# Automatic doner kebab slicing robot

**Who needs it and why**
- Catering-equipment dealers want a doner grill that cooks and slices by itself. Their kebab shops can't find carvers, and hand-cut slices vary.
- Volume: 200 machines a year.

**What it must do**
- Carry and turn a 100 kg stack, up to 420 mm across and 650 mm high.
- Cook with five electric radiants, each switched separately. Keep their distance from the meat steady while the stack shrinks from 420 to 150 mm.
- Cut slices of 0.5 to 10 mm, as set by the operator.
- Slice until the stack is 60 mm across, and leave no more than 35 mm uncut at its foot.
- Keep the slices warm, and hold at least 2.5 litres of fat between emptyings.

**Where it stands**
- On a shop counter under an extraction hood: at most 950 mm wide, 1,250 deep and 1,450 high in working position.
- At most 200 kg without meat.
- Supply: 400 V three-phase with neutral and earth, 9.3 kW.

**Kitchen and safety**
- Hot fat, steam and daily wiping. Whatever cuts the meat comes off for washing with hand tools.
- The stop button stills the blade within 1 s, and nothing restarts by itself.
- Where a moving axis can trap a hand, keep the gaps of ISO 13854 or push with less than 150 N.
- If a drive or the controller fails, the shop must still cook, turn the meat and carve by hand.

**Cost and making**
- Works cost: 9,000 euros.
- The maker is a stainless-steel fabricator with a small machine shop. There is no money for moulds or press tools.
- Spare pieces must fit without matching by hand.

## Design

## What a shrinking stack demands

The stack weighs 981 N, and its surface retreats from 210 mm to 30 mm from the axis. So the knife needs a long stroke up and down, a shorter one toward the spit, and a way to find the meat. The radiants have to follow too. A stack also tapers, so hardly anything on the blade's face may stand proud.

## Move the knife, not the meat

Feeding the stack toward a fixed knife would put 100 kg on a slide and carry it away from the pan and the heat. A jointed robot arm could reach everything, but the cut needs only two straight moves, and the cost aim rules it out.

I put a column to the right of the spit. It slides front to back, and the knife rides up and down it on a cranked arm, 420 mm out from the column's middle. With the knife raised, the front is open for the pan and the cook.

The feed runs 265 mm and takes the edge from 289 to 24 mm from the axis. The lift runs 847 mm. At its lower stop the edge is 26 to 29 mm above the plate in use.

## Finding the surface

An optical sensor would need a window that stays clean in steam and fat. Instead, a sprung gauge rides on the meat just below the blade. The feed keeps it pressed back by one slice, and an inductive sensor behind the blade reads how far. The gauge gives way from 1 mm ahead of the edge to about 11 mm behind it, which covers a 10 mm slice. Its spring starts at 21 N, and the levers make that 21 x 49 / 93 = 11 N on the meat. Its underside is a 40 degree ramp, so a ledge swings it open on the way down.

The blade is 140 mm of hardened 420 steel. At 4,000 rpm its edge runs at 29 m/s. Its cap is 0.9 mm high with a flush screw, and clears a taper of 8 degrees.

## Holding 100 kg from below

A drive above the stack would need a stiff frame over it, in the way of loading. I drive from below, and a light holder steadies the tip. The weight passes through an 8 mm ball into the shaft and a double-row bearing, so the worm reducer carries only torque.

The bearing sits in a folded beam of 4 mm stainless, 171 mm ahead of its front support. The moment there is 981 N x 0.171 m = 168 N m, about 14 MPa on a section modulus of 12.4 cm3.

The spit is 18 mm square. If the feed pushes at mid-height with all it has, the moment is 340 N x 0.907 m / 4 = 77 N m, or 112 MPa when the push meets a corner, where the section modulus is least: 18³ / (6 x √2) = 687 mm3. Stainless 304 yields at about 205.

## Heat that follows the meat

The heater slides on two 20 mm shafts. With a 420 mm stack the radiants stand 143 mm from the meat. From there they can advance 150 mm, and a 150 mm stack needs 135. Five radiants of 1.7 kW take 8.5 kW, which leaves 0.8 for the pan's heating plate and the drives.

## Motors, and the force a hand may meet

Feed, heater and spit each get the same type of closed-loop stepper, which serves the cost aim. Only the lift gets a servo.

- **Feed:** a 5 mm ball screw through a slip coupling at 0.3 N m gives 0.3 x 2π x 0.9 / 0.005 = 340 N. I estimate that braking takes 0.2 N m. The blade's edge is up to 1.0 m above the screw, so this tips the column with 340 N m. Over blocks 79 mm apart on two rails that is 2.2 kN a block. The knife also stands 408 mm to the side of the screw, which adds 0.9 kN sideways. A 20 mm rail guide bears both.
- **Heater:** the same screw, slipping at 0.08 N m, gives 90 N. I estimate a need of 0.04 N m. Set to 0.13 N m, the coupling would let through 147 N, too close to the 150 allowed.
- **Lift:** the same screw would have to turn at 3,600 rpm for 300 mm/s, and over a metre it whips at about 2,000. So I use a toothed belt: 1.27 N m x 5 x 0.92 / 0.0191 m = 306 N. The knife, arm and carriage weigh about 100 N. A belt doesn't hold a load, so the servo has a brake.
- **Spit:** the reducer is rated at 17 N m. Bringing the stack to 6 rpm in half a second takes about 3 N m, and the blade's drag at most 17 N x 0.21 m = 3.6.
- **Blade:** the motor gives 0.43 N m, and 1.2 at peak. Only cutting meat will show whether that is enough.

## When a drive fails

A star knob locks the spit's hub to its shaft, and another holds a latch in the heater's drive. Backed off three turns, they free both for turning and sliding by hand. The main switch has a "hand" place in which the radiants work without controller or screen while the motion drives are dead.

## Where slices and fat go

Slices drop into a warmed pan. The drip tray under the stack falls 0.9 degrees toward it. Fat runs through a strainer and two drains into a drawer. Drawn out open, it would slop hot fat, so a lid covers it, with a 30 mm opening under each drain. The lid is a folded tray turned upside down, which stands on the drawer's floor and lifts out for washing. Under it there is room for 3.0 litres. It curbs the slopping but doesn't end it: 2.5 litres stand 5 mm below its top, and the openings reach 157 mm from the drawer's middle, so a tilt of about 2 degrees brings fat up through one. A deeper drawer would raise the whole machine.

## Two hundred a year without tooling

Castings and mouldings need tools that we can't pay for. Covers, trays and brackets are laser-cut and folded 304, frames are sawn and welded tube, and the enclosed carriages are milled aluminium. The skins carry little load, so most are 1.5 mm. The column's half square metre weighs about 6 kg that way; in 4 mm it would be 16.

The feed's rail seats are milled after its bed is welded. At the column's joints one dowel stands in a round hole and the other in a slot pointing at it. Two round holes would jam on the scatter between separately drilled pieces.

## Cables and the stop

The column's and the knife's cables leave the cabinet through its floor. One energy chain takes them to the column and a second to the knife's carriage, and a plug leads into the hollow arm. The heater has its own heat-resistant loop.

The stop button brakes the blade at once, drops the heat, and after 1 s cuts the drives' supply. The blade's 44 J go in 2 x 44 / (419 rad/s x 1.2 N m) = 0.18 s. The drives restart only on a command on the screen, and the heat only when the main switch is turned.

## Assembly and service

The order is base, heater slide, spit drive, heater, horizontal unit, column, cabinet, arm, panel, trays, spit and holder. The column is built on the bench. A hatch gives access to the feed screw and coupling. The blade, and then the guard with its gauge, come off with hex keys and a bar.

## Check against the brief

- **100 kg:** the spit and beam hold on paper; the whole load path is to be tested. The 420 x 650 mm stack fits.
- **Five radiants:** met, with a rotary switch each.
- **Radiant distance:** met, 143 mm down to a 150 mm stack.
- **Slices of 0.5 to 10 mm:** the travel is there; accuracy is to be tested.
- **Smallest stack:** met, 49 mm. **Uncut foot:** met, 26 to 29 mm, trimmed by hand.
- **Warm slices:** a 300 W plate under the pan, to be tested.
- **Fat:** met, 3.0 litres under the drawer's lid, but a full stack will need several emptyings. Protection against overfilling is missed: the drawer needs a level switch that drops the heat at 2.5 litres. The switch must read fat that may have set, and let the drawer out past it; its type, place and lead have to be worked out. Hot fat can still slop through the lid's openings, so a full drawer must be drawn out slowly and kept level; to be tested.
- **Size:** met without the screen that trapping calls for, about 860 x 1,130 x 1,312 mm over switch handle, swung panel and holder knob.
- **Mass:** estimated at 150 to 170 kg, to be weighed.
- **Power:** 8.5 kW for the radiants, 0.3 for the heating plate and an estimated 0.5 for drives and controls make 9.3, with nothing to spare; to be tested. The two supplies can give 0.54 steadily and 0.78 at peak, so the board must switch the plate off while they give more than the estimate.
- **Fat, steam and wiping:** seals, gaskets and stainless skins are there for this, to be tested.
- **Washing:** met, as blade, guard and gauge come off with hex keys and a bar. **Work by hand:** met for cooking and turning. Carving is missed if the lift or the controller fails with the knife low, because the lift's brake then holds the knife's head in front of the meat. The cook can undo the arm's four screws with a hex key, pull its plug and lift it off, but the blade needs a sheath that goes on as it comes clear of the meat. Pressed on, a sheath pushes the gauge back and bares the edge below, so it must wrap the edge as well as cover the face; its shape and its hold on the guard have to be worked out. The knife's height must be set again afterwards.
- **Blade stop:** 0.18 s by calculation, to be tested. **No self-restart:** met by the circuit.
- **Trapping:** the heater pushes with 90 N by calculation, to be tested, as its coupling is set to 0.08 N m, twice the estimated need. The feed misses it with 340 N, where the column passes the heater at 14 mm and stops 88 mm from the cabinet. The lift misses it with 400 N downward, 300 from the belt and 100 of weight, and 800 at peak, and its gauge stops 8 mm above the plate. Both need guarding: a screen round knife and column, interlocked to stop blade, feed and lift when it opens, which also keeps hands off the running blade. Its room, and the reach to the pan, have to be worked out.
- **Spares that fit:** the hole-and-slot joints serve this at the column; the rest is to be tested.
- **Cost:** not costed, so the 9,000 euros aren't shown; pieces and working hours have to be priced before release. Shared steppers, folded sheet and the absence of tooling serve it.

The model that follows doesn't have the level switch, the blade's sheath or the screen yet. All three hold up its release, because they keep people from harm.

design.py (build123d, millimetres) builds the pieces and their assembly, and ends with product, the parts list, where each made piece names the folder of its shop programs. Its other words: bodies: what moves as one, the first standing still; joins: how the copies of a body hold; joints: a tree, each at 0 in the pose drawn; stops: copies that meet at the end of a range; couples: gears, screws, belts and cables; followers: pushed along until they touch; springs: their two ends; cables: drawn only; order: each copy with the way it comes from, and how far; show: about six seconds of the product at work; beside: lies by the product; bends: pressed aside as the other moves; carries: the load of its use; yearly: how many are made in a year; spec: the ratings, loads, sizes and flows of such a product; drives: what moves each axis; tools: tool points with their payload; unit: two parts of one bought reducer or screw; tolerances: datums, sizes and fits that matter, by piece. Part 1 of 7:

FILE: design.py
"""Automatic doner slicer for 100 kg of meat, with five electric radiants and the spit motor underneath.

The origin lies on the floor under the spit. Five motors move it: feed (the column, along y), lift (arm and knife),
blade, spit and heater. Pieces of one module share that module's datum: FEED, HEAD, HEATER, CABINET or PANEL.
"""

import math
from functools import cache

from build123d import *


# ---------------------------------------------------------------- stock and standards
SKIN = 1.5  # covers and trays, stainless 304
LINER = 1.0  # heater sheets
BEND_RADIUS = {1: 1, 1.5: 1.5, 2: 2, 3: 4, 4: 5, 5: 6.5, 6: 9}  # inside, by thickness
RELIEF = 0.5  # a flange stops so far short of its neighbour's bend
SEAM = 0.2  # gap in a corner that is welded shut
PLASTIC_PRESS = 0.08  # a plastic plug is so much larger than its reamed or bored hole
CLEAR = {3: 3.4, 4: 4.5, 5: 5.5, 6: 6.6, 8: 9}  # clearance holes, ISO 273 medium
TAPPING_PILOT, TAPPING_CLEAR = 2.7, 4  # for 3.5 mm tapping screws
CLINCH = {3: (4.2, 6.3, 1.5), 4: (5.4, 7.9, 2), 6: (8.7, 11, 4)}  # self-clinching nuts: hole, body, high
RIVET_NUT_HOLE = 9  # M6
GROMMET = 9  # hole for a single lead
LEAD_IN = 0.5
SKIM = 0.5  # milled off a tube where a rail sits
PLATE = 12  # aluminium tooling plate
FRAME_TUBE, TIE_TUBE, ARM_TUBE = (40, 20, 3), (40, 40, 3), (40, 40, 2)  # wide, high, wall
BED_TUBE, SPINE_TUBE = (40, 80, 5), (100, 50, 4)
NEMA23, NEMA23_PITCH, NEMA23_PILOT, NEMA23_SHAFT = 57, 47.14, 38.1, (8, 21)
MOTOR_SEAT = NEMA23_PILOT + 0.2  # the coupling or the spindle sets the motor in line
STEPPER_LONG, KNIFE_MOTOR_LONG = 98, 101
SERVO, SERVO_CIRCLE, SERVO_LONG = 60, 70, 155
RAIL_PITCH, RAIL_PIN, RAIL_PIN_HIGH = 60, 3, 3.5  # each rail is pushed against two pins
RAILS = {15: (15, 4, 5.3), 20: (17.5, 5, 8.5)}  # HGR by width: height, screw, depth of its counterbore
BLOCKS = {15: (34, 61.4, 28, 26, 26), 20: (44, 77.5, 30, 32, 36)}  # HGH..CA: wide, long, high, screws across and along
BUFFER_SHORT = (15, 8)  # across, high
CHAIN_HIGH, CHAIN_WALL, CHAIN_LINK, CHAIN_HOLES = 14, 1.5, 20, (4, 12)  # energy chains; the holes count from the fixed end
SWITCH_HOLES, SWITCH_SPOT = (-12, -1), 9  # along an inductive switch, 18 x 18 x 36, which senses through its top
FLAG_HIGH = 5.3  # the head of a steel M8 bolt, which it senses

FEED_RANGE, LIFT_RANGE, HEATER_RANGE = (0, 265), (-837, 10), (-150, 30)  # at the lift's lower stop the gauge stands 8 above the highest meat plate, and the edge 26
PANEL_TURN, PANEL_SWING = -19, 30

# ---------------------------------------------------------------- base and trays
FRAME_Z, DECK_Z = 34, 54
FRONT_Y, FRONT_HALF = -215, 288
SIDE_X, BASE_REAR, TRESTLE_Y = 190, 530, 171
TIE_Y, TIE_X, TIE_Z = 510, (-210, 500), 74
TIE_SLOT, TIE_SLOTS, TIE_HOLE, WARMER_LEAD_X = (70, 24), (-60, 400, -96), (-75, 519), -145  # for cables: slots in its front, top and underside
FRONT_FEET_X, SIDE_FEET_Y = 245, (TRESTLE_Y, 465)
FOOT_BUSH, FOOT_TIPS = (16, 20), (48, 59)  # across, long; the studs' tips in the base and in the horizontal unit. Each foot sets 5 up and down
TRESTLE_BOLTS = [(x, TRESTLE_Y) for x in (-130, 130)]
DECK_Y, DECK_HALF, DECK_WALL, DECK_LIP, DECK_LIP_FROM = (14, 488), 219.5, 32.5, (277, 50.5), 55
DECK_SCREWS_Y = (70, 420)
BASE_EARTH = (455, TIE_Y)
WARMER_Y, WARMER, WARMER_HOLES = -95, (300, 130, 6), (260, 90)
WARMER_INLET_X = -100  # its lead passes between the pan's spouts
PAN_HALF, PAN_Y, PAN_DEEP = 221.5, (-288, 11.5), 32
PAN_LIP_HALF, PAN_LIP_Y, PAN_LIP_BOW = 290, (-303, 50), 55  # outer corners; rise of the front edge's bow
FASCIA_Z, FASCIA_Y, FASCIA_APEX, FASCIA_R = (14, 83), (-292, -240), -362, 725
STRAINER_HIGH, STRAINER_HOLE, STRAINER_PITCH, STRAINER_FIRST, STRAINER_HOLES = 5, 5, 10, (149, -6), (6, 5)
RUNNER_T, RUNNER_DEEP, RUNNER_PLAY, RUNNER_HOOK = 3, (5, 10), 0.5, 12  # deep: over the warmer's tray, and at both ends
PAN_DRAINS, SPOUT = [(x, -4) for x in (-140, 140)], (15, 18, 5)  # bore, outside, long
DRAWER_Y, DRAWER_Z, DRAWER, DRAWER_GRIP = -22, 7.5, (418, 324, 25), (20, 37)  # long, wide, deep: it holds 3.0 litres of fat under its lid; the grip's reach and height
DRAWER_PLAY, DRAWER_LEDGE, LID_OPENING = 0.5, 14, 30
TRAY_HALF, TRAY_Y, TRAY_WALL, TRAY_DRIP = 193, (-92, 230), 24, 10
TRAY_REAR_WALL, TRAY_RAMP = 20, (30, 30)  # the heater passes over it, so its rim is folded back as a ramp that fingers slide off: reach, degrees
TRAY_REST, TRAY_REST_Y = (240, 15, 3), 148  # the tray lies on the beam's front edge and on this strip, and so falls 0.9 degrees toward the pan
TRAY_GUIDE_X, TRAY_GUIDE_Y, TRAY_GUIDE = 149.5, (30, 170), (3, 14)  # thick, deep
TRAY_WING_HALF, TRAY_WING_Y, TRAY_WING_Z = 247, (-62, 85), 32
COLLAR = (104, 110, 12)  # bore, outside, high

# ---------------------------------------------------------------- drive beam and spit
BEAM_T, BEAM_Z, BEAM_HALF, BEAM_Y = 4, (120, 194), (165, 145), (-44, BASE_REAR + PLATE)
BEAM_SCREWS_X, BEAM_CAP_T = (-100, 0, 100), 3
BEAM_FLOOR_Z, BEAM_FLOOR_REAR, BEAM_FLOOR_RIM, BEAM_FLOOR_SCREWS_Y = 119, 140, 20, (-20, 115)
WORM_OFFSET, WORM_Z, WORM_FLANGE, WORM_CIRCLE, WORM_HIGH = -30, -29, 62, 65, 58  # reducer size 030
WORM_RATIO, WORM_SPIGOT, REDUCER_Z = 50, (55, 2.5), 181
SPIT_SEAT, SPIT_BEARING_Z, SPIT_BOSS, SPIT_PILOT = 47, (185, 201), 54, 78  # double-row bearing 3005
HOUSING_FLANGE, HOUSING_CIRCLE = 6, 90
SPIT_HEAD_D, SPIT_HEAD_Z, SPIT_KEY = 50, (209, 219), (5, 40, 131)  # key: wide, long, foot
HUB_D, HUB_Z, HUB_CIRCLE = 88, (204, 224), 66
MODE_BOLT_Z, MODE_BOLT_LONG, DIMPLE, DIMPLES = 214, 35, (6.2, 2.5), 6  # its tip stands in a dimple
SPIT_SOCKET, SPIT_SOCKET_Z, SPIT_TAPER, SPIT_FOOT_PLAY = 14, 204, 22, 0.5  # a cone that widens from this floor, by so many degrees a side
SPIT_BALL, SPIT_BALL_SUNK, SPIT_SQUARE_PLAY = 8, 1.2, 0.4  # the ball is hardened, and pressed into the foot past its middle
SPIT_SQUARE, SPIT_Z, SPIT_TIP, SPIT_POINT = 18, (257, 1082, 1116), 12, (3, 10)  # plate, shoulder, tip; the point's end and length
MEAT_PLATE = (120, 4)  # welded on; it alone carries the slim stack
LOOSE_PLATES, LOOSE_PLATES_Y = ((250, 3), (350, 2)), 318  # one of them goes under a full stack; meanwhile they lie on the counter under the deck
MEAT = ((60, 261), (85, 285), (88, 620), (92, 1078))  # radius, height

# ---------------------------------------------------------------- heater slide
BULKHEAD_HALF, BULKHEAD_TOP = (155, 137), BEAM_Z[1] - BEAM_T
FRONT_BULKHEAD_Y = TRESTLE_Y - PLATE / 2
GUIDE_D, GUIDE_X, GUIDE_Z, GUIDE_SEAT = 20, 122, 137, 4
GUIDES = [(x, GUIDE_Z) for x in (-GUIDE_X, GUIDE_X)]
BUSHING, BUSHING_HOLES, BUSHING_Y = (54, 96, 42), (40, 70), 429  # SCS20LUU
HEATER_SCREW, HEATER_SCREW_LONG = (70, 150), 350
SCREW_LEAD, NUT_BODY, NUT_CIRCLE = 5, (28, 32), 38  # SFU1605
FIXED_BEARING, FIXED_RECESS, MOTOR_BLOCK_LONG = (12, 28, 16), 3, 60  # a pair of 7001
CUP, CUP_CIRCLE = (46, 12), 36
YOKE_T, YOKE_HALF, YOKE_Z, YOKE_Y, YOKE_NOSE, YOKE_WINDOW = 4, 205, (112, 216), (335, 492), (320, 170), (80, 368, 462)
LINK, LINK_Y, LINK_Z, LINK_GROOVE = (48, 40), 350, (117, 187), 6  # wide, long; its middle
GLIDERS_X, GLIDER = (-17, 17), (10, 2.8, 6)  # across, high, stem
LATCH_T, LATCH_PIVOT, LATCH_HEEL, LATCH_TOOTH = 5, (216, 132), (206.5, 160), (14, 122)  # tooth: wide, top
HEATER_MODE_BOLT, MODE_TAB_T = (280, LINK_Y), 6
HEATER_STOP, HEATER_LIMIT = (0, 113), (-40, 128)  # on both bulkheads
YOKE_FLAG, YOKE_FLAGS_Y = (24, 4, 26), (348.5, 478.5)  # wide, thick, high; their faces end 1.5 from the switches
BULKHEAD_BOLTS_X = (-130, 0, 130)

# ---------------------------------------------------------------- heater, from its front edge and underside
HEATER = Pos(0, 270, 220)
HEATER_HALF, HEATER_DEEP, HEATER_HIGH, HEATER_FLOOR = 256, 170, 968, 3
CHEEK_Y, HEATER_BAND, HEATER_APRON = 25, 11, 21
REFLECTOR = ((206, 26), (186, 26), (146, 76), (127, 88))  # its face, from the edge inward
HOOD_Z = 908
RADIANT, RADIANT_PITCH, RADIANT_SCREW_X = (214, 162, 32), 174, 115
RADIANTS_Z = [113 + k * RADIANT_PITCH for k in range(5)]
TRIM, TRIM_Z, TRIM_SCREW_X = (230, 15), 899.5, 62  # the strip over the top radiant
KNOB_Y, KNOBS_Z, SWITCH_SCREW = 55, [z + 35 for z in RADIANTS_Z], 14
HEATER_BACK_SCREWS = [(x, z) for x in (-244, 244) for z in (40, 336, 632, 928)]
HEATER_GLAND, HEATER_TERMINAL, TERMINAL_WIDE, TERMINAL_HOLES = (-40, 45), (-150, 148), 88, (-50, 50)
CUT_OUT, CUT_OUT_HOLES, HEATER_EARTH = (-226, 125), (-26, 26), (-86, 161)
HEATER_FOOT_Y, HEATER_FOOT_HIGH, HEATER_BOLTS_Y, HEATER_BOLT_Z = (20, 170), 48, (65, 125), -36
WING_PIVOT, WING_REACH, WING_Z = (241, 9), (16, 41), (3.5, 948)  # reach: outward and inward from the pivot

# ---------------------------------------------------------------- horizontal unit and saddle, x from the column's middle
FEED = Pos(420, 0, 0)
COVER_HALF, COVER_TOP_HALF, COVER_Z, COVER_Y = 92, 72, (82, 190, 211), (-278, 560)
COVER_SKIRT = ((330, 82), (385, 62), (489, 62), (489, 152), (560, 180))  # its lower edge toward the rear
COVER_SCREWS = [(-16, 123), (229, 123), (365, 170), (405, 170), (468, 126), (468, 166)]
TAIL_Z, TAIL_DEEP, TAIL_SCREW = (180, 188), 28, (540, 184)  # the flanges of the cap in the cover's tail
ENTRY_CUT, ENTRY_LAP, ENTRY_HIGH = (86, 36), 4, 3  # the cable entry plates in the cabinet's floor have the cut-out of a size 16 industrial connector
ENTRY_PLATES = {  # middle, turn, and the leads that pierce it (x, y, diameter)
    "Column cable entry": ((48, 391), 90, {"blade": (58, 362, 7), "lift": (60, 374, 6), "encoder": (61, 385, 5), "trunk": (62, 394, 4), "screen": (37.4, 405, 5), "stop": (42.6, 420, 4)}),
    "Feed cable entry": ((-23, 405), 0, {"feed": (-12, 400, 6), "home": (-62, 410, 3)}),
    "Base cable entry": ((-15, 514), 0, {"warmer": (0, 503, 5), "earth": (3, 526, 4), "spit": (-32, 511, 6), "heater": (-32, 503, 6), "front limit": (-10, 516, 3), "rear limit": (-22, 519, 3)}),
}
HATCH, HATCH_LAP, HATCH_TAPE = (-44, 24, -70, 245), 11, 0.5  # over the ball screw and its coupling
HATCH_SCREWS = [(x, y) for x in (-50, 30) for y in (-60, 88, 236)]
CAP_SCREWS = [(x, z) for x in (-80, 80) for z in (94, 173)]
END_T, END_HALF, END_Z, END_FLANGE = 6, 88, (46, 190), 63
FOOT_BAR, FOOT_BAR_SCREWS_X = (46, 12), (-70, 0, 70)  # deep, thick
BED_X, BED_Y, BED_Z = (-64, 40), (-272, 484), 110
BED_TOP = BED_Z - SKIM + BED_TUBE[1]
BED_SLOT, BED_SLOTS_Y = (60, 20), (-225, 410)  # for cables
BEARER, BEARERS_Y, CABINET_BOLTS_X = 20, (295, 465), (-50, 60)
UNIT_FEET = [(-73, -238), (60, -238), (60, 450)]
UNIT_BOLTS_X = (-70, 50)
FEED_RAIL_Y, FEED_RAIL_LONG, FEED_BLOCKS_Y, FEED_PINS_Y = -264, 460, (-220, -141), (-214, 146)
RAIL_SEAT, RAIL_SEAT_Y, RAIL_SEAT_R = 30, (-271, 203), 8
FEED_SCREW, FEED_SCREW_LONG, FEED_PLATE_Y = (-12, 140), 450, (173, 193)
FEED_STOP, FEED_HOME, FEED_FLAG_Y = (-12, 74), (-10, 104), -251.5  # the flag's face, 2.5 from the switch
CARRIAGE_Z, CARRIAGE_Y, CARRIAGE_NOTCH, CARRIAGE_SUNK = 68, (-264, -100), (62, -205, -128), 5
NUT_BLOCK, NUT_BLOCK_Y, NUT_BLOCK_HOLES = (52, 40, 86), -180, (36, 24)
SADDLE_HALF, SADDLE_T, SADDLE_Y, SADDLE_Z = 100, 6, (-274, -96), 215
SADDLE_TOP_SCREWS, SADDLE_LOW_SCREWS = (-255, -205, -110), (-250, -218, -110)
SADDLE_TOP_DOWELS, SADDLE_LOW_DOWELS, SADDLE_DOWEL = (-230, -122), (-234, -120), (5, 14)
DOWEL_SLOT = (SADDLE_DOWEL[0] + 1, SADDLE_DOWEL[0] + 0.05)  # long, wide: the rear dowel of each pair stands in it
SADDLE_SLOT = (-188, -131, 209)  # lets the cables up into the column
DUCT_Y, DUCT_Z, DUCT_DEEP, DUCT_SCREWS = (-255, -192, -116), (50, 170, 212), 13.5, [(-206, 188), (-124, 130)]
TROUGH_Y, TROUGH_Z, TROUGH_SCREWS = (-60, 260), 168, (-30, 180)
FEED_CHAIN, FEED_CHAIN_X, FEED_CHAIN_Y = (27, 43.5), 76, (-220, -30)  # wide, bend radius; its loop's centre and its fixed end
PANEL_ARM_X, PANEL_ARM, PANEL_ARM_Z, PANEL_ARM_Y = -4, (80, 18, 4), 100, -419
PANEL_ARM_BOLTS = [(PANEL_ARM_X + x, 117) for x in (-22, 16)]  # the left one's tip ends between the bearing cup and the home switch
PANEL_GLAND = (BED_X[1], 150)

# ---------------------------------------------------------------- column and lift, x as for the horizontal unit
COLUMN_HALF, COLUMN_Y, COLUMN_Z = 104, (-272, -96.5), (227, 1285)
COLUMN_FACETS = ((64, -272), (91, -265), (104, -228))
COLUMN_SCREWS_X, COLUMN_SCREWS_Y, COLUMN_SCREW_Z = (-74, -15, 44), (-208, -159.5, -111), 233
SLOT_Y, BACK_WING = (-154, -138), -149  # the belt lies over 120 behind the slot, as ISO 13857 asks of a 16 mm gap
BACK_SCREWS_X, BACK_TOP_SCREWS = (-45, 12), [(x, 1275) for x in (-70, 70)]
HOOD_HIGH, CUP_HIGH, HOOD_FRONT = 72, 84, -114  # the arm passes 26 in front of both, which is a finger's gap to ISO 13854
BRUSH_Y, BRUSH_T, BRUSH_SCREWS = (-155, -122, -104), (1.5, 5), [(-113, z) for z in range(340, 1200, 280)]  # bristles, then their carrier
BRUSH_SLOT = (5, CLEAR[3])  # long, wide
FOOT_T = 12
FOOT_BOLTS, FOOT_DOWELS = [(x, y) for x in (-80, 5) for y in (-252, -114)], [(-38, -252), (60, -140)]
FOOT_DOWEL_SLOT = (9, 8.1)  # long, wide: the rear dowel stands in it
SPINE_X, SPINE_FACE, SPINE_Z = -44, -180, (COLUMN_Z[0] + FOOT_T, 1262)
LIFT_RAILS_X, LIFT_RAIL_Z, LIFT_RAIL_LONG, LIFT_BLOCKS_Z, LIFT_PINS_Z = (-77, -15), 241, 1020, (1145, 1219), (301, 1201)
LIFT_Y = SPINE_FACE + BLOCKS[15][2]
LIFT_PLATE_X, LIFT_PLATE_Z, EAR_Z, BELT_BLOCK_Z = (-94, 3), (1119, 1244), (1184, 1208), (1174, 1214)
TONGUE_Z, TONGUE_HEEL = (1087, 1187), -107.5
LIFT_STOP, STOP_POST, LIFT_FLAG, LIFT_LIMITS_Z = (-46, -146), (15, 35), (-46, 1202), (352, 1207)  # the lower buffer stands on the post
PULLEY_X, PULLEY_Z, IDLER_Z, PULLEY_TEETH, BELT_PITCH = 50, 277, 1247, 24, 5
PULLEY_R, BELT_BACK, BELT_WIDE, BELT_Y = 18.55, 1.75, 15, -122  # HTD 5M
BELT_FACE = PULLEY_X - PULLEY_R - BELT_BACK
BELT_BLOCK_SCREWS = [(13, z) for z in (1190, 1202)]
BELT_CLAMP_SCREWS = [(BELT_Y + y, z) for y in (-13, 13) for z in (1179, 1209)]
BRACKET_T, BRACKET_Y, SPINE_SIDE = 5, (-228, -148), SPINE_X + SPINE_TUBE[0] / 2
GEAR_RATIO, GEAR_CIRCLE, GEAR_PILOT, GEAR_INPUT = 5, 52, 40, (70, 60)  # input: behind the face, above the axis
GEAR_BRACKET_SCREWS = [(y, PULLEY_Z + z) for y in (-217, -193) for z in (-24, 24)]
IDLER_SCREWS, TENSION_SCREW = [(-195, z) for z in (1180, 1226)], (28, -213)
HEAD_PLATE_T, HEAD_FLANGE_X, HEAD_FLANGE_Z, HEAD_LEAD = 6, (-62, -28), 1240, (-20, -205)
HUB_BOX, HUB_BOX_HOLES = (-205, 640), (-32, 32)  # sensor distributor
LIMIT_LEADS_Z, HUB_LEADS_Z = (312, 1167), 700  # the sensors' leads run inside the spine
LIFT_CHAIN, LIFT_CHAIN_AT, LIFT_CHAIN_Z = (18, 42), (-45, -119), (732, 1253, 1190)  # wide, bend radius; its loop's centre, its fixed and its moving end
CLIP, CLIP_HOLES, WINDOW_Z, WINDOW_HIGH = (-42, 1178), (-11, 11), 1145, 14  # the knife's cables on the carriage
SPINE_TIES = [(-205, z) for z in (800, 1040)]

# ---------------------------------------------------------------- arm and knife head
ARM_Z, ARM_Y, ARM_X, ARM_CRANK = 1140, -336, (69, 185, 292), 50  # end, knee and root; degrees
ARM_ELBOW_Y = ARM_Y + (ARM_X[2] - ARM_X[1]) * math.tan(math.radians(ARM_CRANK))
ARM_FLANGE_T, ARM_FLANGE_HALF = 6, 21
ARM_SCREWS = [(x, z) for x in (-10.5, 10.5) for z in (-39, 35)]
ARM_PLUG, ARM_PLUG_SCREWS = (16, 44), [(x, -8) for x in (-9.5, 9.5)]  # across, long
HEAD_TILT, HEAD_AT = 9, (0, -320, 1193)
HEAD = Pos(*HEAD_AT) * Rot(HEAD_TILT, 0, 0)  # y runs along the spindle, from the guard toward the meat
HEAD_HALF, HEAD_LONG, HEAD_SEAM = 48, 170, -22
BLOCK_Y, BLOCK_X, BLOCK_Z = (-58, -2), (-75, 62.5), (-64, -36)  # x and z: its cross bar
CHUTE = 45  # degrees; the block falls away behind the guard's lower edge, so that the slice drops clear
CRADLE_T, CRADLE_Y, CRADLE_TOP, CRADLE_SCREWS = 6, (-70, -8), -26, [(x, -49) for x in (-45, 35)]
CRADLE_NOTCH = (-53, 50, -39)  # under the chute
HEAD_CABLE, HEAD_CABLE_SLOT, SHIELD_BOLT = (-33, -43), (22, -42), (-39, -45)
ARM_BUSH = (11, 13)  # bore, outside; it lines the cables' way out of the arm
HEAD_SCREWS, HEAD_BLOCK_SCREW = [(-148, -36), (-91, -36)], (-33, -18)
GUARD_T, GUARD_HALF, GUARD_TOP, GUARD_FLAT, GUARD_LOW, GUARD_RIM, GUARD_CIRCLE = 2, 79, 80, 30, -30, 22, 64
BLADE_D, BLADE_T, BLADE_Y, BLADE_BEVEL, BLADE_BORE = 140, 2, 18, 12, 16  # bevel: degrees
BLADE_PINS = ((5, 0), (3, 120))  # diameter and angle; unequal, so that the blade goes on one way only
BLADE_PIN_CIRCLE = 28
BLADE_CAP, CAP_CONE, CAP_PLAY = (36, 0.9), (15.6, 3.5), 0.3  # across and high; its cone's root and depth, and the room under it. So flat a cap clears a stack that tapers by 8 degrees
BLADE_PILOT, BLADE_SCREW_HOLE = 1, 18  # high; deep
GAUGE_PROUD, GAUGE_SWING = 1, 7.5  # at rest it stands ahead of the edge; over these degrees it gives way until it lies 11.5 behind it
GAUGE_T, GAUGE_END, CHEEK_T, GAUGE_SCREWS = 12, (18, 36), 3, [(11, 20), (11, -22)]  # pivot, stop
GAUGE_HALF = GUARD_HALF + 0.25  # between its cheeks, which swing free of the guard's rim
SHOE_HALF, SHOE_Z, SHOE_ANGLE = 25, (-17.5, -3.5), 40  # the gauge's ramp: its toe and its top, below the edge. The toe lies 11.7 back, and the thickest slice overlaps by 11
FINGER_Y, FINGER_WIDE, FEELER_X, SPRING_Z, SENSOR_Z = (8, 12), 18, -36.5, -29, 36.5  # the spring lies below the pivot, and the sensor above it
SPRING_WIRE, SPRING_D, SPRING_COILS, SPRING_FREE, SPRING_FITTED = 1.2, 11, 10, 39, 28  # 21 to 33 N, which is 11 to 17 N on the meat
SPRING_NOTCH, SPRING_SEAT = (35, 15), 2  # long, wide; it is open to the chute, so that it drains and a brush gets in
SENSOR_D, SENSOR_LONG, SENSOR_GAP = 12, 70, 2.3  # the gap opens to 4.5 at full swing, of the 6 that it reads
SENSOR_FACE, SENSOR_CAP = FINGER_Y[0] - SENSOR_GAP, (17, 6, 0.8)  # its cap: across, depth in the block, floor
GUARD_SLOT = 22  # by this the guard lifts off past the spindle
SPINDLE_BEARINGS_Y, SPINDLE_SET_SCREW_Y, TOMMY_Y = (-35, -18), -46, 6.5
SHIELD, SHIELD_T, SHIELD_Z, SHIELD_TAB_Z = ((-81, -385), (-81, -336), (-140, -306), (-153, -294)), 3, (1116, 1290), 1165

# ---------------------------------------------------------------- cabinet, from its front left lower corner
CABINET_AT = (316, 258, COVER_Z[2])
CABINET = Pos(*CABINET_AT)
CABINET_SIZE, CABINET_RETURN, CABINET_FLOOR_T, CABINET_ROOF_T = (197, 312, 776), 35, 3, 4
DOOR_X, DOOR_DROP = (198, 221), 5
DOOR_FRAME_X, DOOR_FRAME_Y, DOOR_FRAME_Z, DOOR_FRAME_FACE = 214, (15, 297), (23, 762), 14
GASKET = (12, 8)  # the frame squeezes it by 2.5
LOCKS, MAIN_SWITCH, MAIN_SWITCH_SCREW = [(72, z) for z in (105, 659)], (84, 237), 18
DOOR_TIES, TIE_HIGH, DOOR_EARTH = [(200, z) for z in (400, 430, 370)], 9.5, (250, 190)  # the ties hold the main switch's leads
HINGE_AXIS, HINGES_Z, HINGE_PIN = (191, 318), (120, 650), (8, 24)  # a screw and washer on each pin keep the door from being lifted off
MOUNT_X, MOUNT_T, MOUNT_Y, MOUNT_Z = 10, 4, (38, 274), (60, 740)
MOUNT_SCREWS = [(y, z) for y in (52, 260) for z in (74, 726)]
DIN_RAILS = {"Long DIN rail": (230, [(156, 660), (156, 135)]), "Short DIN rail": (100, [(96, 500)])}  # length, middles
DIN_DEVICES = {  # middles (y, z); wide, high, deep
    "Heater breaker": ([(78, 660)], (72, 82, 70)),
    "Control breaker": ([(124, 660)], (18, 82, 70)),
    "Contactor": ([(156, 660)], (45, 77, 86)),
    "Drive contactor": ([(191, 660), (214, 660)], (22.5, 77, 86)),
    "Logic supply": ([(248, 660)], (40, 90, 100)),
    "Drive supply": ([(96, 500)], (86, 125, 129)),
    "Relay module": ([(56, 135)], (28, 80, 62)),
    "Terminal row": ([(156, 135)], (170, 50, 46)),
    "Safety relay": ([(254, 135)], (22.5, 100, 114)),
}
DRIVERS = {  # middles (y, z); wide, high, deep
    "Stepper driver": ([(y, 310) for y in (62, 104, 146)], (34, 118, 76)),
    "Servo driver": ([(196, 310)], (48, 160, 130)),
    "Blade driver": ([(246, 310)], (34, 143, 80)),
}
RESISTOR, RESISTOR_AT, RESISTOR_HOLES = (16, 50, 16), (150.5, 440), (-31, 31)  # brakes the blade
BOARD, BOARD_CORNER, BOARD_T, BOARD_AT, BOARD_HOLES, BOARD_STANDOFF = (130, 100), 2, 1.6, (212, 500), (120, 90), 12
BOARD_PLUGS = {  # keyed sockets, from the board's middle
    "supply": (54, -28), "fan": (54, -6), "stop": (54, 14), "screen": (24, 41), "inputs": (-22, 41),
    "feed": (-54, 28), "heater": (-54, 9), "spit": (-54, -10), "lift": (-54, -29), "blade": (-24, -41), "relays": (2, -41),
}
FAN, FAN_AT, FAN_PITCH, VENT_AT = 92, (120, 130), 82.5, (110, 690)  # in the rear wall
VENT_HOOD, VENT_HOOD_Z, VENT_RETURN, FILTER_HIGH = (35, 24), (-50, 42), 7, 15  # half its width, deep
MAINS_GLAND, HEATER_LEAD_GLAND, EARTH_STUD = (125, 36), (262, 34), (160, 262)

# ---------------------------------------------------------------- top holder
HOLDER_Z, POST_AT, POST_FOOT, POST_HOLES, POST_HOLE = 1232, (360, 302), (88, 6), 60, 14  # its post stands on the cabinet
POST_Z = CABINET_AT[2] + CABINET_SIZE[2] + POST_FOOT[1]
SLEEVE_D, SLEEVE_Z, ROD_D, ROD_FOOT = 42, (1206, 1258), 25, 1086
ROD_SOCKET, ROD_FUNNEL = (SPIT_TIP + 0.2, 36), (23, 10)  # across, deep; lowered, it catches a tip that stands 10 aside
KNOB_PROFILE = ((19, 0), (19, 5), (27, 42), (19, 54))

# ---------------------------------------------------------------- touch panel, from the middle of its face's upper edge
PANEL_PIVOT, PANEL_TOP, PANEL_SLOPE = (PANEL_ARM_X, -395), (-7, 249), 38.5
SWIVEL = FEED * Pos(*PANEL_PIVOT, 0) * Rot(0, 0, PANEL_TURN)
PANEL = SWIVEL * Pos(0, *PANEL_TOP) * Rot(PANEL_SLOPE, 0, 0)
PANEL_HALF, PANEL_HIGH, PANEL_DEEP, PANEL_RETURN, PANEL_BACK_T = 91.5, 130, 55, 16, 3
SCREEN, SCREEN_AT, SCREEN_HOLES = (98, 60), (-18, -55), (104, 74)
STOP_BUTTON = (66, -63)
PANEL_SCREWS = [(x, y) for x in (-82.5, 82.5) for y in (-110, -20)]
PANEL_INLET = (56, -26)
STAND_T, STAND_HALF, STAND_Y, STAND_Z, STAND_PIN = 4, 32, (-28, 30), PANEL_ARM_Z + 1.6, 20


# ================================================================ sketches and features
WAYS = {"+X": (1, 0, 0), "-X": (-1, 0, 0), "+Y": (0, 1, 0), "-Y": (0, -1, 0), "+Z": (0, 0, 1), "-Z": (0, 0, -1)}
CUT = Mode.SUBTRACT


def grid(across, along, middle=(0, 0)):
    """The four corners of a rectangular hole pattern."""
    return [(middle[0] + i * across / 2, middle[1] + j * along / 2) for i in (-1, 1) for j in (-1, 1)]


def ring(d, count, middle=(0, 0), start=45):
    """Holes on a pitch circle."""
    turns = [math.radians(start + 360 * k / count) for k in range(count)]
    return [(middle[0] + d / 2 * math.cos(a), middle[1] + d / 2 * math.sin(a)) for a in turns]


def both_sides(half):
    """A symmetric line, left to right, from its right half."""
    return [(-p[0], *p[1:]) for p in half[::-1]] + list(half)


def rail_holes(start, length):
    """A rail's screws, the same distance from both its ends."""
    return [start + s for s in range((length % RAIL_PITCH or RAIL_PITCH) // 2, length, RAIL_PITCH)]


def outline(points):
    """A closed outline through (u, v) or (u, v, corner radius)."""
    corners = []
    for before, here, after in zip(points[-1:] + points[:-1], points, points[1:] + points[:1]):
        p, r = Vector(*here[:2]), here[2] if len(here) > 2 else 0
        back, on = (Vector(*before[:2]) - p).normalized(), (Vector(*after[:2]) - p).normalized()
        half = math.radians(back.get_angle(on)) / 2
        reach = r / math.tan(half)
        corners.append((p + back * reach, p + (back + on).normalized() * (r / math.sin(half) - r), p + on * reach) if r else (p,))
    with BuildSketch() as sketch:
        with BuildLine():
            for corner, following in zip(corners, corners[1:] + corners[:1]):
                if len(corner) > 1:
                    ThreePointArc(*corner)
                if (following[0] - corner[-1]).length > 1e-6:
                    Line(corner[-1], following[0])
        make_face()
    return sketch.sketch


def rect(u0, u1, v0, v1, r=0):
    return outline([(u0, v0, r), (u1, v0, r), (u1, v1, r), (u0, v1, r)])


def centred(wide, high, r=0, at=(0, 0)):
    return rect(at[0] - wide / 2, at[0] + wide / 2, at[1] - high / 2, at[1] + high / 2, r)


def discs(points, d):
    with BuildSketch() as sketch:
        with Locations(*points):
            Circle(d / 2)
    return sketch.sketch


def slots(points, long, wide, turn=0):
    with BuildSketch() as sketch:
        with Locations(*points):
            SlotOverall(long, wide, rotation=turn)
    return sketch.sketch


def polygon(across_flats, sides, turn=0):
    with BuildSketch() as sketch:
        RegularPolygon(across_flats / 2, sides, major_radius=False, rotation=turn)
    return sketch.sketch


def box_section(wide, high, wall):
    with BuildSketch() as sketch:
        RectangleRounded(wide, high, 1.5 * wall)
        RectangleRounded(wide - 2 * wall, high - 2 * wall, 0.5 * wall, mode=CUT)
    return sketch.sketch


def bent(points, t):
    """The section of a bent sheet. One face follows the points, and the metal lies to their left; a third number is a rolled radius."""
    line = [Vector(*p[:2]) for p in points]
    ways = [(b - a).normalized() for a, b in zip(line, line[1:])]
    near, far = [], []
    for point, p, a, b in zip(points, line, ways[:1] + ways, ways + ways[-1:]):
        r, turn = point[2] if len(point) > 2 else BEND_RADIUS[t], a.cross(b).Z
        q = p + Vector(-a.Y - b.Y, a.X + b.X) * (t / (1 + a.dot(b)))
        radii = (0, 0) if abs(turn) < 1e-9 else (r + t, r) if turn > 0 else (r, r + t)
        near.append((p.X, p.Y, radii[0]))
        far.append((q.X, q.Y, radii[1]))
    return outline(near + far[::-1])


def knuckle(t):
    """How far the flat of a flange lies from the outside of a square bend."""
    return t + BEND_RADIUS[t]


def pull(axis, sketch, start, end, mode=Mode.ADD, at=Location()):
    """Extrudes a sketch along an axis. Its (u, v) are (y, z) for X, (x, z) for Y and (x, y) for Z."""
    plane, sign = {"X": (Plane.YZ, 1), "Y": (Plane.XZ, -1), "Z": (Plane.XY, 1)}[axis]
    plane = Plane(at * plane.offset(sign * start).location)
    extrude(plane * sketch, amount=abs(end - start), dir=plane.z_dir * math.copysign(1, sign * (end - start)), mode=mode)


def slab(x, y, z, mode=Mode.ADD):
    pull("Z", rect(*x, *y), *z, mode)


def holes(axis, points, d, start, end):
    pull(axis, discs(points, d), start, end, CUT)


def turned(profile, mode=Mode.ADD, at=Location()):
    """Revolves an outline of (radius, z) about z."""
    revolve(at * (Plane.XZ * outline(list(profile))), Axis.Z.located(at), mode=mode)


def sleeve(bore, outside, z0, z1, mode=Mode.ADD):
    turned([(bore / 2, z0), (outside / 2, z0), (outside / 2, z1), (bore / 2, z1)], mode)


def mouths(axis, points, d, at, into, size=LEAD_IN):
    """Lead-in chamfers on holes that start at a face and run into it (+1 or -1 along the axis)."""
    for seat in seats(("-" if into > 0 else "+") + axis, points, at):
        turned([(0, 0), (d / 2 + size, 0), (d / 2, -size), (0, -size)], CUT, seat)


def open_box(x, y, deep, t, at=Location(), returns=0):
    """A tray on z = 0 with four walls, whose corners close for welding; the two walls across x may turn in."""
    inset, k = knuckle(t) + RELIEF, knuckle(t)
    section = [(x[0], deep), (x[0], 0), (x[1], 0), (x[1], deep)]
    if returns:
        section = [(x[0] + returns, deep), *section, (x[1] - returns, deep)]
    pull("Y", bent(section, t), y[0] + inset, y[1] - inset, at=at)
    pull("X", bent([(y[0], deep), (y[0], 0), (y[1], 0), (y[1], deep)], t), x[0] + inset, x[1] - inset, at=at)
    for wall in ((y[0], y[0] + t), (y[1] - t, y[1])):
        pull("Z", rect(x[0] + t + SEAM, x[1] - t - SEAM, *wall), k + RELIEF, deep, at=at)
    for wall in ((x[0], x[0] + t), (x[1] - t, x[1])):
        pull("Z", rect(*wall, y[0] + t + SEAM, y[1] - t - SEAM), k + RELIEF, deep - (k + RELIEF) * bool(returns), at=at)


def mitred(section, length, start=(0, 0), end=(0, 0)):
    """A tube along x from 0; each end is cut at (mitre, bevel) degrees, which lean it with y and with z."""
    pull("X", box_section(*section), -section[0], length + section[0])
    for x, (mitre, bevel), keep in ((0, start, Keep.TOP), (length, end, Keep.BOTTOM)):
        split(bisect_by=Plane((x, 0, 0), z_dir=(1, -math.tan(math.radians(mitre)), -math.tan(math.radians(bevel)))), keep=keep)


def seats(way, points, at, frame=Location()):
    """Places on a face at that coordinate, with z pointing out of it. The points are (u, v) as for pull()."""
    spot = {"X": lambda u, v: (at, u, v), "Y": lambda u, v: (u, at, v), "Z": lambda u, v: (u, v, at)}[way[1]]
    x_dir = {"+X": (0, 1, 0), "-X": (0, -1, 0), "+Y": (-1, 0, 0)}.get(way, (1, 0, 0))
    return [frame * Plane(spot(*p), x_dir, WAYS[way]).location for p in points]


def seat(way, point, at, frame=Location()):
    return seats(way, [point], at, frame)[0]


# ================================================================ base and trays
def make_front_tube():
    """Along x, its underside at z = 0."""
    with BuildPart() as part:
        pull("X", Pos(0, FRAME_TUBE[1] / 2) * box_section(*FRAME_TUBE), -FRONT_HALF, FRONT_HALF)
        holes("Z", [(-FRONT_FEET_X, 0), (FRONT_FEET_X, 0)], FOOT_BUSH[0], 0, FRAME_TUBE[1])
    return part.part


def make_side_tube():
    wide, high, wall = FRAME_TUBE
    with BuildPart() as part:
        pull("Y", Pos(0, high / 2) * box_section(*FRAME_TUBE), FRONT_Y + wide / 2, BASE_REAR)
        holes("Z", [(0, y) for y in SIDE_FEET_Y], FOOT_BUSH[0], 0, high)
        holes("Z", [(0, y) for y in DECK_SCREWS_Y], RIVET_NUT_HOLE, high - wall, high)
        mouths("Z", [(0, y) for y in DECK_SCREWS_Y], RIVET_NUT_HOLE, high, -1)
    return part.part


def make_cross_tube():
    wide, high, wall = FRAME_TUBE
    with BuildPart() as part:
        pull("X", Pos(0, high / 2) * box_section(*FRAME_TUBE), -SIDE_X + wide / 2, SIDE_X - wide / 2)
        holes("Z", [(x, 0) for x, _ in TRESTLE_BOLTS], CLEAR[6], high - wall, high)
        holes("Z", [(x, 0) for x, _ in TRESTLE_BOLTS], 12, 0, wall)  # the bolts' heads pass, and bear on the upper wall
        holes("Y", [(WARMER_LEAD_X, high / 2)], GROMMET, -wide / 2, wide / 2)
    return part.part


def make_rear_tie():
    """Joins the base to the horizontal unit, and carries the cables between them."""
    half, wall = TIE_TUBE[0] / 2, TIE_TUBE[2]
    with BuildPart() as part:
        pull("X", box_section(*TIE_TUBE), *TIE_X)
        holes("Y", [(x, 0) for x in BULKHEAD_BOLTS_X], RIVET_NUT_HOLE, half - wall, half)
        mouths("Y", [(x, 0) for x in BULKHEAD_BOLTS_X], RIVET_NUT_HOLE, half, -1)
        holes("Y", [(FEED.position.X + x, 0) for x in UNIT_BOLTS_X], CLEAR[8], -half, wall - half)
        holes("Y", [(FEED.position.X + x, 0) for x in UNIT_BOLTS_X], 14, half - wall, half)  # the bolts' heads pass, and bear on the front wall
        pull("Y", slots([(TIE_SLOTS[0], 0)], *TIE_SLOT), -half, wall - half, CUT)
        pull("Z", slots([(TIE_SLOTS[1], 0)], *TIE_SLOT), half - wall, half, CUT)
        pull("Z", slots([(TIE_SLOTS[2], 0)], *TIE_SLOT), -half, wall - half, CUT)
        holes("Z", [(TIE_HOLE[0], TIE_HOLE[1] - TIE_Y)], GROMMET, half - wall, half)
    return part.part


def make_warmer_tray():
    """Holds the heating plate against the pan's floor."""
    half = SIDE_X - FRAME_TUBE[0] / 2
    with BuildPart() as part:
        pull("Y", bent([(half, -12), (half, 0), (-half, 0), (-half, -12)], SKIN), -WARMER[1] / 2 - 10, WARMER[1] / 2 + 10)
        holes("Z", grid(*WARMER_HOLES), CLEAR[4], -SKIN, 0)
    return part.part


def make_deck():
    with BuildPart() as part:
        pull("Y", bent(both_sides([(DECK_HALF, 0), (DECK_HALF, DECK_WALL), DECK_LIP]), SKIN), *DECK_Y)
        slab((-300, 300), (DECK_Y[0], DECK_LIP_FROM), (DECK_WALL - 6, 60), CUT)  # the pan's lips pass here
        holes("Z", [(x, y) for x in (-SIDE_X, SIDE_X) for y in DECK_SCREWS_Y], CLEAR[6], 0, SKIN)
        holes("Z", TRESTLE_BOLTS, CLEAR[6], 0, SKIN)
    return part.part


def make_pan():
    """The heated pan that the slices fall into; its corners and mitres are welded tight."""
    lip, inset, (front, rear) = PAN_DEEP - SKIN, knuckle(SKIN) + RELIEF, PAN_Y
    flat_x, flat_y = PAN_HALF + SKIN + RELIEF, front - SKIN - RELIEF
    wall_z = (inset, lip - SKIN - RELIEF)
    with BuildPart() as part:
        pull("Y", bent(both_sides([(PAN_HALF, 0), (PAN_HALF, lip), (PAN_LIP_HALF, lip)]), SKIN), front + inset, rear - inset)
        pull("X", bent([(front - 8, lip), (front, lip), (front, 0), (rear, 0), (rear, PAN_DEEP)], SKIN), inset - PAN_HALF, PAN_HALF - inset)
        for wall in ((front, front + SKIN), (rear - SKIN, rear)):
            slab((SKIN + SEAM - PAN_HALF, PAN_HALF - SKIN - SEAM), wall, wall_z)
        for s in (-1, 1):
            slab((s * PAN_HALF, s * (PAN_HALF - SKIN)), (front + SKIN + SEAM, rear - SKIN - SEAM), wall_z)
            side_lip = [(flat_x, flat_y + SEAM), (PAN_LIP_HALF, PAN_LIP_Y[0] + SEAM), (PAN_LIP_HALF, PAN_LIP_Y[1], 3), (flat_x, PAN_LIP_Y[1])]
            pull("Z", outline([(s * x, *rest) for x, *rest in side_lip]), lip, PAN_DEEP)
        with BuildSketch(Plane.XY.offset(lip)):
            with BuildLine():
                edge = Polyline(*both_sides([(flat_x, flat_y - SEAM), (PAN_LIP_HALF, PAN_LIP_Y[0] - SEAM)]))
                ThreePointArc(edge @ 0, (0, PAN_LIP_Y[0] - PAN_LIP_BOW), edge @ 1)
            make_face()
        extrude(amount=SKIN, dir=(0, 0, 1))
        holes("Z", PAN_DRAINS, SPOUT[0], 0, SKIN)
    return part.part


def make_pan_spout():
    """Welded under each of the pan's drains, so that the fat drops off it."""
    with BuildPart() as part:
        sleeve(SPOUT[0], SPOUT[1], 0, SPOUT[2])
    return part.part


def make_fat_drawer():
    """Lies under the pan's drains, and is drawn out to the left."""
    (long, wide, deep), (reach, high), inset = DRAWER, DRAWER_GRIP, knuckle(LINER) + RELIEF
    with BuildPart() as part:
        open_box((-LINER, long - LINER), (-wide / 2, wide / 2), deep, LINER)
        pull("Y", bent([(-reach, high), (-LINER, high), (-LINER, deep - 1)], LINER), inset - wide / 2, wide / 2 - inset)
    return part.part


def make_drawer_lid():
    """A tray turned upside down, which stands on the drawer's floor and curbs the slopping of fat; its top is z = 0. It is open only under the pan's drains."""
    (long, wide, deep), gap = DRAWER, knuckle(LINER) + 0.2
    with BuildPart() as part:
        open_box((gap - LINER, long - LINER - gap), (gap - wide / 2, wide / 2 - gap), deep - LINER, LINER, Rot(180, 0, 0))
        holes("Z", [(x + SIDE_X + FRAME_TUBE[0] / 2, y - DRAWER_Y) for x, y in PAN_DRAINS], LID_OPENING, -LINER, 0)
    return part.part


def make_drawer_guide():
    """Two of them hang under the side tubes. y = 0 is the face that guides the drawer, and z = 0 the ledge that carries it."""
    half = SIDE_X + FRAME_TUBE[0] / 2
    with BuildPart() as part:
        pull("X", bent([(-DRAWER_LEDGE, -SKIN), (SKIN, -SKIN), (SKIN, FRAME_Z - DRAWER_Z)], SKIN), -half, half)
    return part.part

def make_pan_fascia():
    """The rolled front of the pan."""
    x = PAN_HALF + SKIN
    with BuildPart() as part:
        section = [(-x, FASCIA_Y[1]), (-x, FASCIA_Y[0]), (0, FASCIA_APEX, FASCIA_R), (x, FASCIA_Y[0]), (x, FASCIA_Y[1])]
        pull("Z", bent(section, SKIN), 0, FASCIA_Z[1] - FASCIA_Z[0])
    return part.part


def make_pan_runner():
    """Two of them keep the pan between the side tubes: the toe stands behind the front tube, and the hook under the deck. Its top is z = 0."""
    (thin, deep), toe, hook = RUNNER_DEEP, FRONT_Y + FRAME_TUBE[0] / 2 + RUNNER_PLAY, DECK_Y[0] + RUNNER_HOOK
    instep, heel, rear = WARMER_Y - WARMER[1] / 2 - 13, WARMER_Y + WARMER[1] / 2 + 28, PAN_Y[1] - knuckle(SKIN)
    with BuildPart() as part:
        pull("X", outline([(toe, 0), (toe, -deep, 2), (instep, -deep, 2), (instep, -thin, 2), (heel, -thin, 2), (heel, -deep, 2), (hook, -deep, 3), (hook, -RUNNER_PLAY, 3),
                           (rear + 1, -RUNNER_PLAY), (rear, 0)]), -RUNNER_T / 2, RUNNER_T / 2)
    return part.part


def make_pan_strainer():
    """The pan's false floor. Fat runs through the holes in its rear corners, and on through the pan's drains into the drawer."""
    (front, rear), (x, y), (across, along), gap = PAN_Y, STRAINER_FIRST, STRAINER_HOLES, knuckle(SKIN) + 0.2
    with BuildPart() as part:
        pull("X", bent([(rear - gap, 0), (rear - gap, STRAINER_HIGH), (front + gap, STRAINER_HIGH), (front + gap, 0)], LINER), gap - PAN_HALF, PAN_HALF - gap)
        holes("Z", both_sides([(x + i * STRAINER_PITCH, y - j * STRAINER_PITCH) for i in range(across) for j in range(along)]), STRAINER_HOLE, STRAINER_HIGH - LINER, STRAINER_HIGH)
    return part.part


def make_drip_tray():
    """Reaches under the widest stack, and sheds slices and fat over its front edge; its rear corners are welded tight."""
    inset, wing, (front, rear) = knuckle(SKIN) + RELIEF, TRAY_WING_Z - SKIN, TRAY_Y
    crest = TRAY_REAR_WALL - RELIEF
    ramp = (rear + TRAY_RAMP[0], crest - TRAY_RAMP[0] * math.tan(math.radians(TRAY_RAMP[1])))
    with BuildPart() as part:
        pull("Y", bent(both_sides([(TRAY_HALF, 0), (TRAY_HALF, wing), (TRAY_WING_HALF, wing)]), SKIN), front + inset, rear - inset)
        pull("X", rect(TRAY_WING_Y[1], rear, TRAY_REAR_WALL, 40), -300, 300, CUT)
        pull("X", outline([(front, 6), (front + 14, TRAY_WALL), (TRAY_WING_Y[0], TRAY_WALL), (TRAY_WING_Y[0], 40), (front, 40)]), -300, 300, CUT)
        pull("X", bent([(front + SKIN, SKIN - TRAY_DRIP), (front + SKIN, 0), (rear, 0), (rear, crest), ramp], SKIN), inset - TRAY_HALF, TRAY_HALF - inset)
        slab((SKIN + SEAM - TRAY_HALF, TRAY_HALF - SKIN - SEAM), (rear - SKIN, rear), (inset, crest - inset))
        for s in (-1, 1):
            slab((s * TRAY_HALF, s * (TRAY_HALF - SKIN)), (rear - inset, rear - SKIN - SEAM), (inset, TRAY_REAR_WALL))
        holes("Z", [(0, 0)], COLLAR[0], 0, SKIN)
    return part.part


def make_tray_guide():
    """Two of them straddle the beam, so that the tray can't turn."""
    (front, rear), (thick, deep) = TRAY_GUIDE_Y, TRAY_GUIDE
    with BuildPart() as part:
        pull("X", outline([(front, 0), (front, -deep, 5), (rear, -deep, 5), (rear, 0)]), -thick / 2, thick / 2)
    return part.part


def make_tray_rest():
    """Welded across the beam."""
    long, wide, thick = TRAY_REST
    with BuildPart() as part:
        pull("Z", rect(-long / 2, long / 2, 0, wide, 2), 0, thick)
    return part.part


def make_tray_collar():
    with BuildPart() as part:
        sleeve(COLLAR[0], COLLAR[1], 0, COLLAR[2])
    return part.part


# ================================================================ spit drive
BEAM_SECTION = [(BEAM_HALF[0], BEAM_Z[0] - BEAM_Z[1]), (BEAM_HALF[1], 0), (-BEAM_HALF[1], 0), (-BEAM_HALF[0], BEAM_Z[0] - BEAM_Z[1])]
BEAM_SCREWS = [(x, y) for x in BEAM_SCREWS_X for y in (TRESTLE_Y, BASE_REAR + PLATE / 2 - 1)]
BEAM_LEAN = math.atan2(BEAM_HALF[0] - BEAM_HALF[1], BEAM_Z[1] - BEAM_Z[0])
BEAM_LEGS = [Rot(0, 0, turn) * Pos(BEAM_HALF[0], 0, BEAM_Z[0]) * Rot(0, 90 - math.degrees(BEAM_LEAN), 0) for turn in (0, 180)]  # z points out, and x down the leg
BEAM_FLOOR_SCREWS = [leg * Pos(-11, s * y, 0) for leg, s in zip(BEAM_LEGS, (1, -1)) for y in BEAM_FLOOR_SCREWS_Y]


def make_drive_beam():
    """Carries the spit, and roofs the spit and heater drives; its top is z = 0."""
    with BuildPart() as part:
        pull("Y", bent(BEAM_SECTION, BEAM_T), BEAM_Y[0], BEAM_Y[1] + 4)
        holes("Z", [(0, 0)], SPIT_PILOT + 0.2, -BEAM_T, 0)
        holes("Z", ring(HOUSING_CIRCLE, 4), 5, -BEAM_T, 0)
        holes("Z", BEAM_SCREWS, CLEAR[5], -BEAM_T, 0)
        for screw in BEAM_FLOOR_SCREWS:
            pull("Z", discs([(0, 0)], 4), -BEAM_T - 1, 1, CUT, Pos(0, 0, -BEAM_Z[1]) * screw)
    return part.part


def make_beam_floor():
    """Shuts reducer and motors off from the pan. Its front corners are welded tight, so that what drips in it runs off at the rear, onto the deck."""
    front, inset, lean = BEAM_Y[0], knuckle(LINER) + RELIEF, math.tan(BEAM_LEAN)
    low, rim = BEAM_FLOOR_Z, BEAM_FLOOR_Z + BEAM_FLOOR_RIM
    side = lambda z, less=0: (BEAM_HALF[0] - (z - BEAM_Z[0]) * lean - (BEAM_T + less) / math.cos(BEAM_LEAN), z)
    flat = side(low)[0] - inset - 1
    with BuildPart() as part:
        pull("Y", bent(both_sides([side(low), side(rim)]), LINER), front + LINER + SEAM, BEAM_FLOOR_REAR)
        slab((-BEAM_HALF[0], BEAM_HALF[0]), (front, front + inset), (low, low + inset + 1), CUT)
        pull("X", bent([(front, rim - 1), (front, low), (front + 10, low)], LINER), 4 - flat, flat - 4)
        pull("Y", outline(both_sides([side(low + inset, LINER + SEAM), side(rim - 1, LINER + SEAM)])), front, front + LINER)
        for screw in BEAM_FLOOR_SCREWS:
            pull("Z", discs([(0, 0)], TAPPING_PILOT), -BEAM_T - 2, 0, CUT, screw)
    return part.part


def make_beam_cap():
    with BuildPart() as part:
        pull("Y", outline([(x, z, 2 if z else knuckle(BEAM_T)) for x, z in BEAM_SECTION]), -BEAM_CAP_T, 0)
    return part.part


def make_spit_housing():
    """Seats the spit's bearing and seal."""
    seat_r, boss, rim, pilot, recess, c = SPIT_SEAT / 2, SPIT_BOSS / 2, COLLAR[0] / 2 - 0.5, SPIT_PILOT / 2, WORM_SPIGOT[0] / 2, LEAD_IN
    foot, floor, top = (z - BEAM_Z[1] for z in (REDUCER_Z, SPIT_BEARING_Z[0], SPIT_HEAD_Z[0] - 1))
    roof = foot + WORM_SPIGOT[1] + 0.1
    with BuildPart() as part:
        turned([(21, roof), (recess, roof), (recess, foot + c), (recess + c, foot), (pilot - c, foot), (pilot, foot + c), (pilot, 0), (rim, 0), (rim, HOUSING_FLANGE - 1),
                (rim - 1, HOUSING_FLANGE), (boss, HOUSING_FLANGE), (boss, top), (seat_r + c, top), (seat_r, top - c), (seat_r, floor), (21, floor)])
        holes("Z", ring(WORM_CIRCLE, 4), CLEAR[6], foot, HOUSING_FLANGE)
        holes("Z", ring(HOUSING_CIRCLE, 4), CLEAR[5], 0, HOUSING_FLANGE)
    return part.part


SOCKET_POINT = SPIT_SOCKET_Z - SPIT_SOCKET / 2 / math.tan(math.radians(59))
SPIT_BALL_Z = SOCKET_POINT + SPIT_BALL / 2 / math.sin(math.radians(59))
SPIT_FOOT_Z = SPIT_BALL_Z - SPIT_BALL_SUNK


def socket_radius(z):
    return SPIT_SOCKET / 2 + (z - SPIT_SOCKET_Z) * math.tan(math.radians(SPIT_TAPER))


def make_spit_shaft():
    """Keyed in the reducer. Its socket is a shallow, empty cone that a cloth wipes out, and the meat plate roofs it. Heights count from the floor."""
    (low, top), rim, socket, c = SPIT_HEAD_Z, SPIT_HEAD_D / 2 - 0.03, SPIT_SOCKET / 2, LEAD_IN
    foot, journal, shoulder = REDUCER_Z - WORM_HIGH + 2, SPIT_BEARING_Z[0] - 1, SPIT_BEARING_Z[1]
    wide, long, key_z = SPIT_KEY
    with BuildPart() as part:
        turned([(0, foot), (6.98 - c, foot), (6.98, foot + c), (6.98, journal), (12.5 - c, journal), (12.5, journal + c), (12.5, shoulder), (14.2, shoulder),
                (15, shoulder + 1.4), (15, low), (rim, low), (rim, top - c), (rim - c, top), (socket_radius(top), top), (socket, SPIT_SOCKET_Z), (0, SOCKET_POINT)])
        pull("X", slots([(0, key_z + long / 2)], long, wide, 90), 4, 8, CUT)  # keyway to DIN 6885
        for k in range(DIMPLES):
            pull("Y", discs([(0, MODE_BOLT_Z)], DIMPLE[0]), SPIT_HEAD_D / 2 - DIMPLE[1], SPIT_HEAD_D / 2, CUT, Rot(0, 0, 360 * k / DIMPLES))
    return part.part


def make_hub():
    """A skirted ring round the shaft's head. With its mode bolt backed off three turns, it turns freely."""
    r, bore, c = HUB_D / 2, SPIT_HEAD_D / 2, LEAD_IN
    low, top = (z - HUB_Z[0] for z in SPIT_HEAD_Z)
    with BuildPart() as part:
        turned([(39, 0), (r - c, 0), (r, c), (r, top), (bore, top), (bore, low + c), (bore + c, low), (39, low)])
        holes("Z", ring(HUB_CIRCLE, 4), 4, low, top)
        holes("Y", [(0, MODE_BOLT_Z - HUB_Z[0])], 6, 0, r)
    return part.part
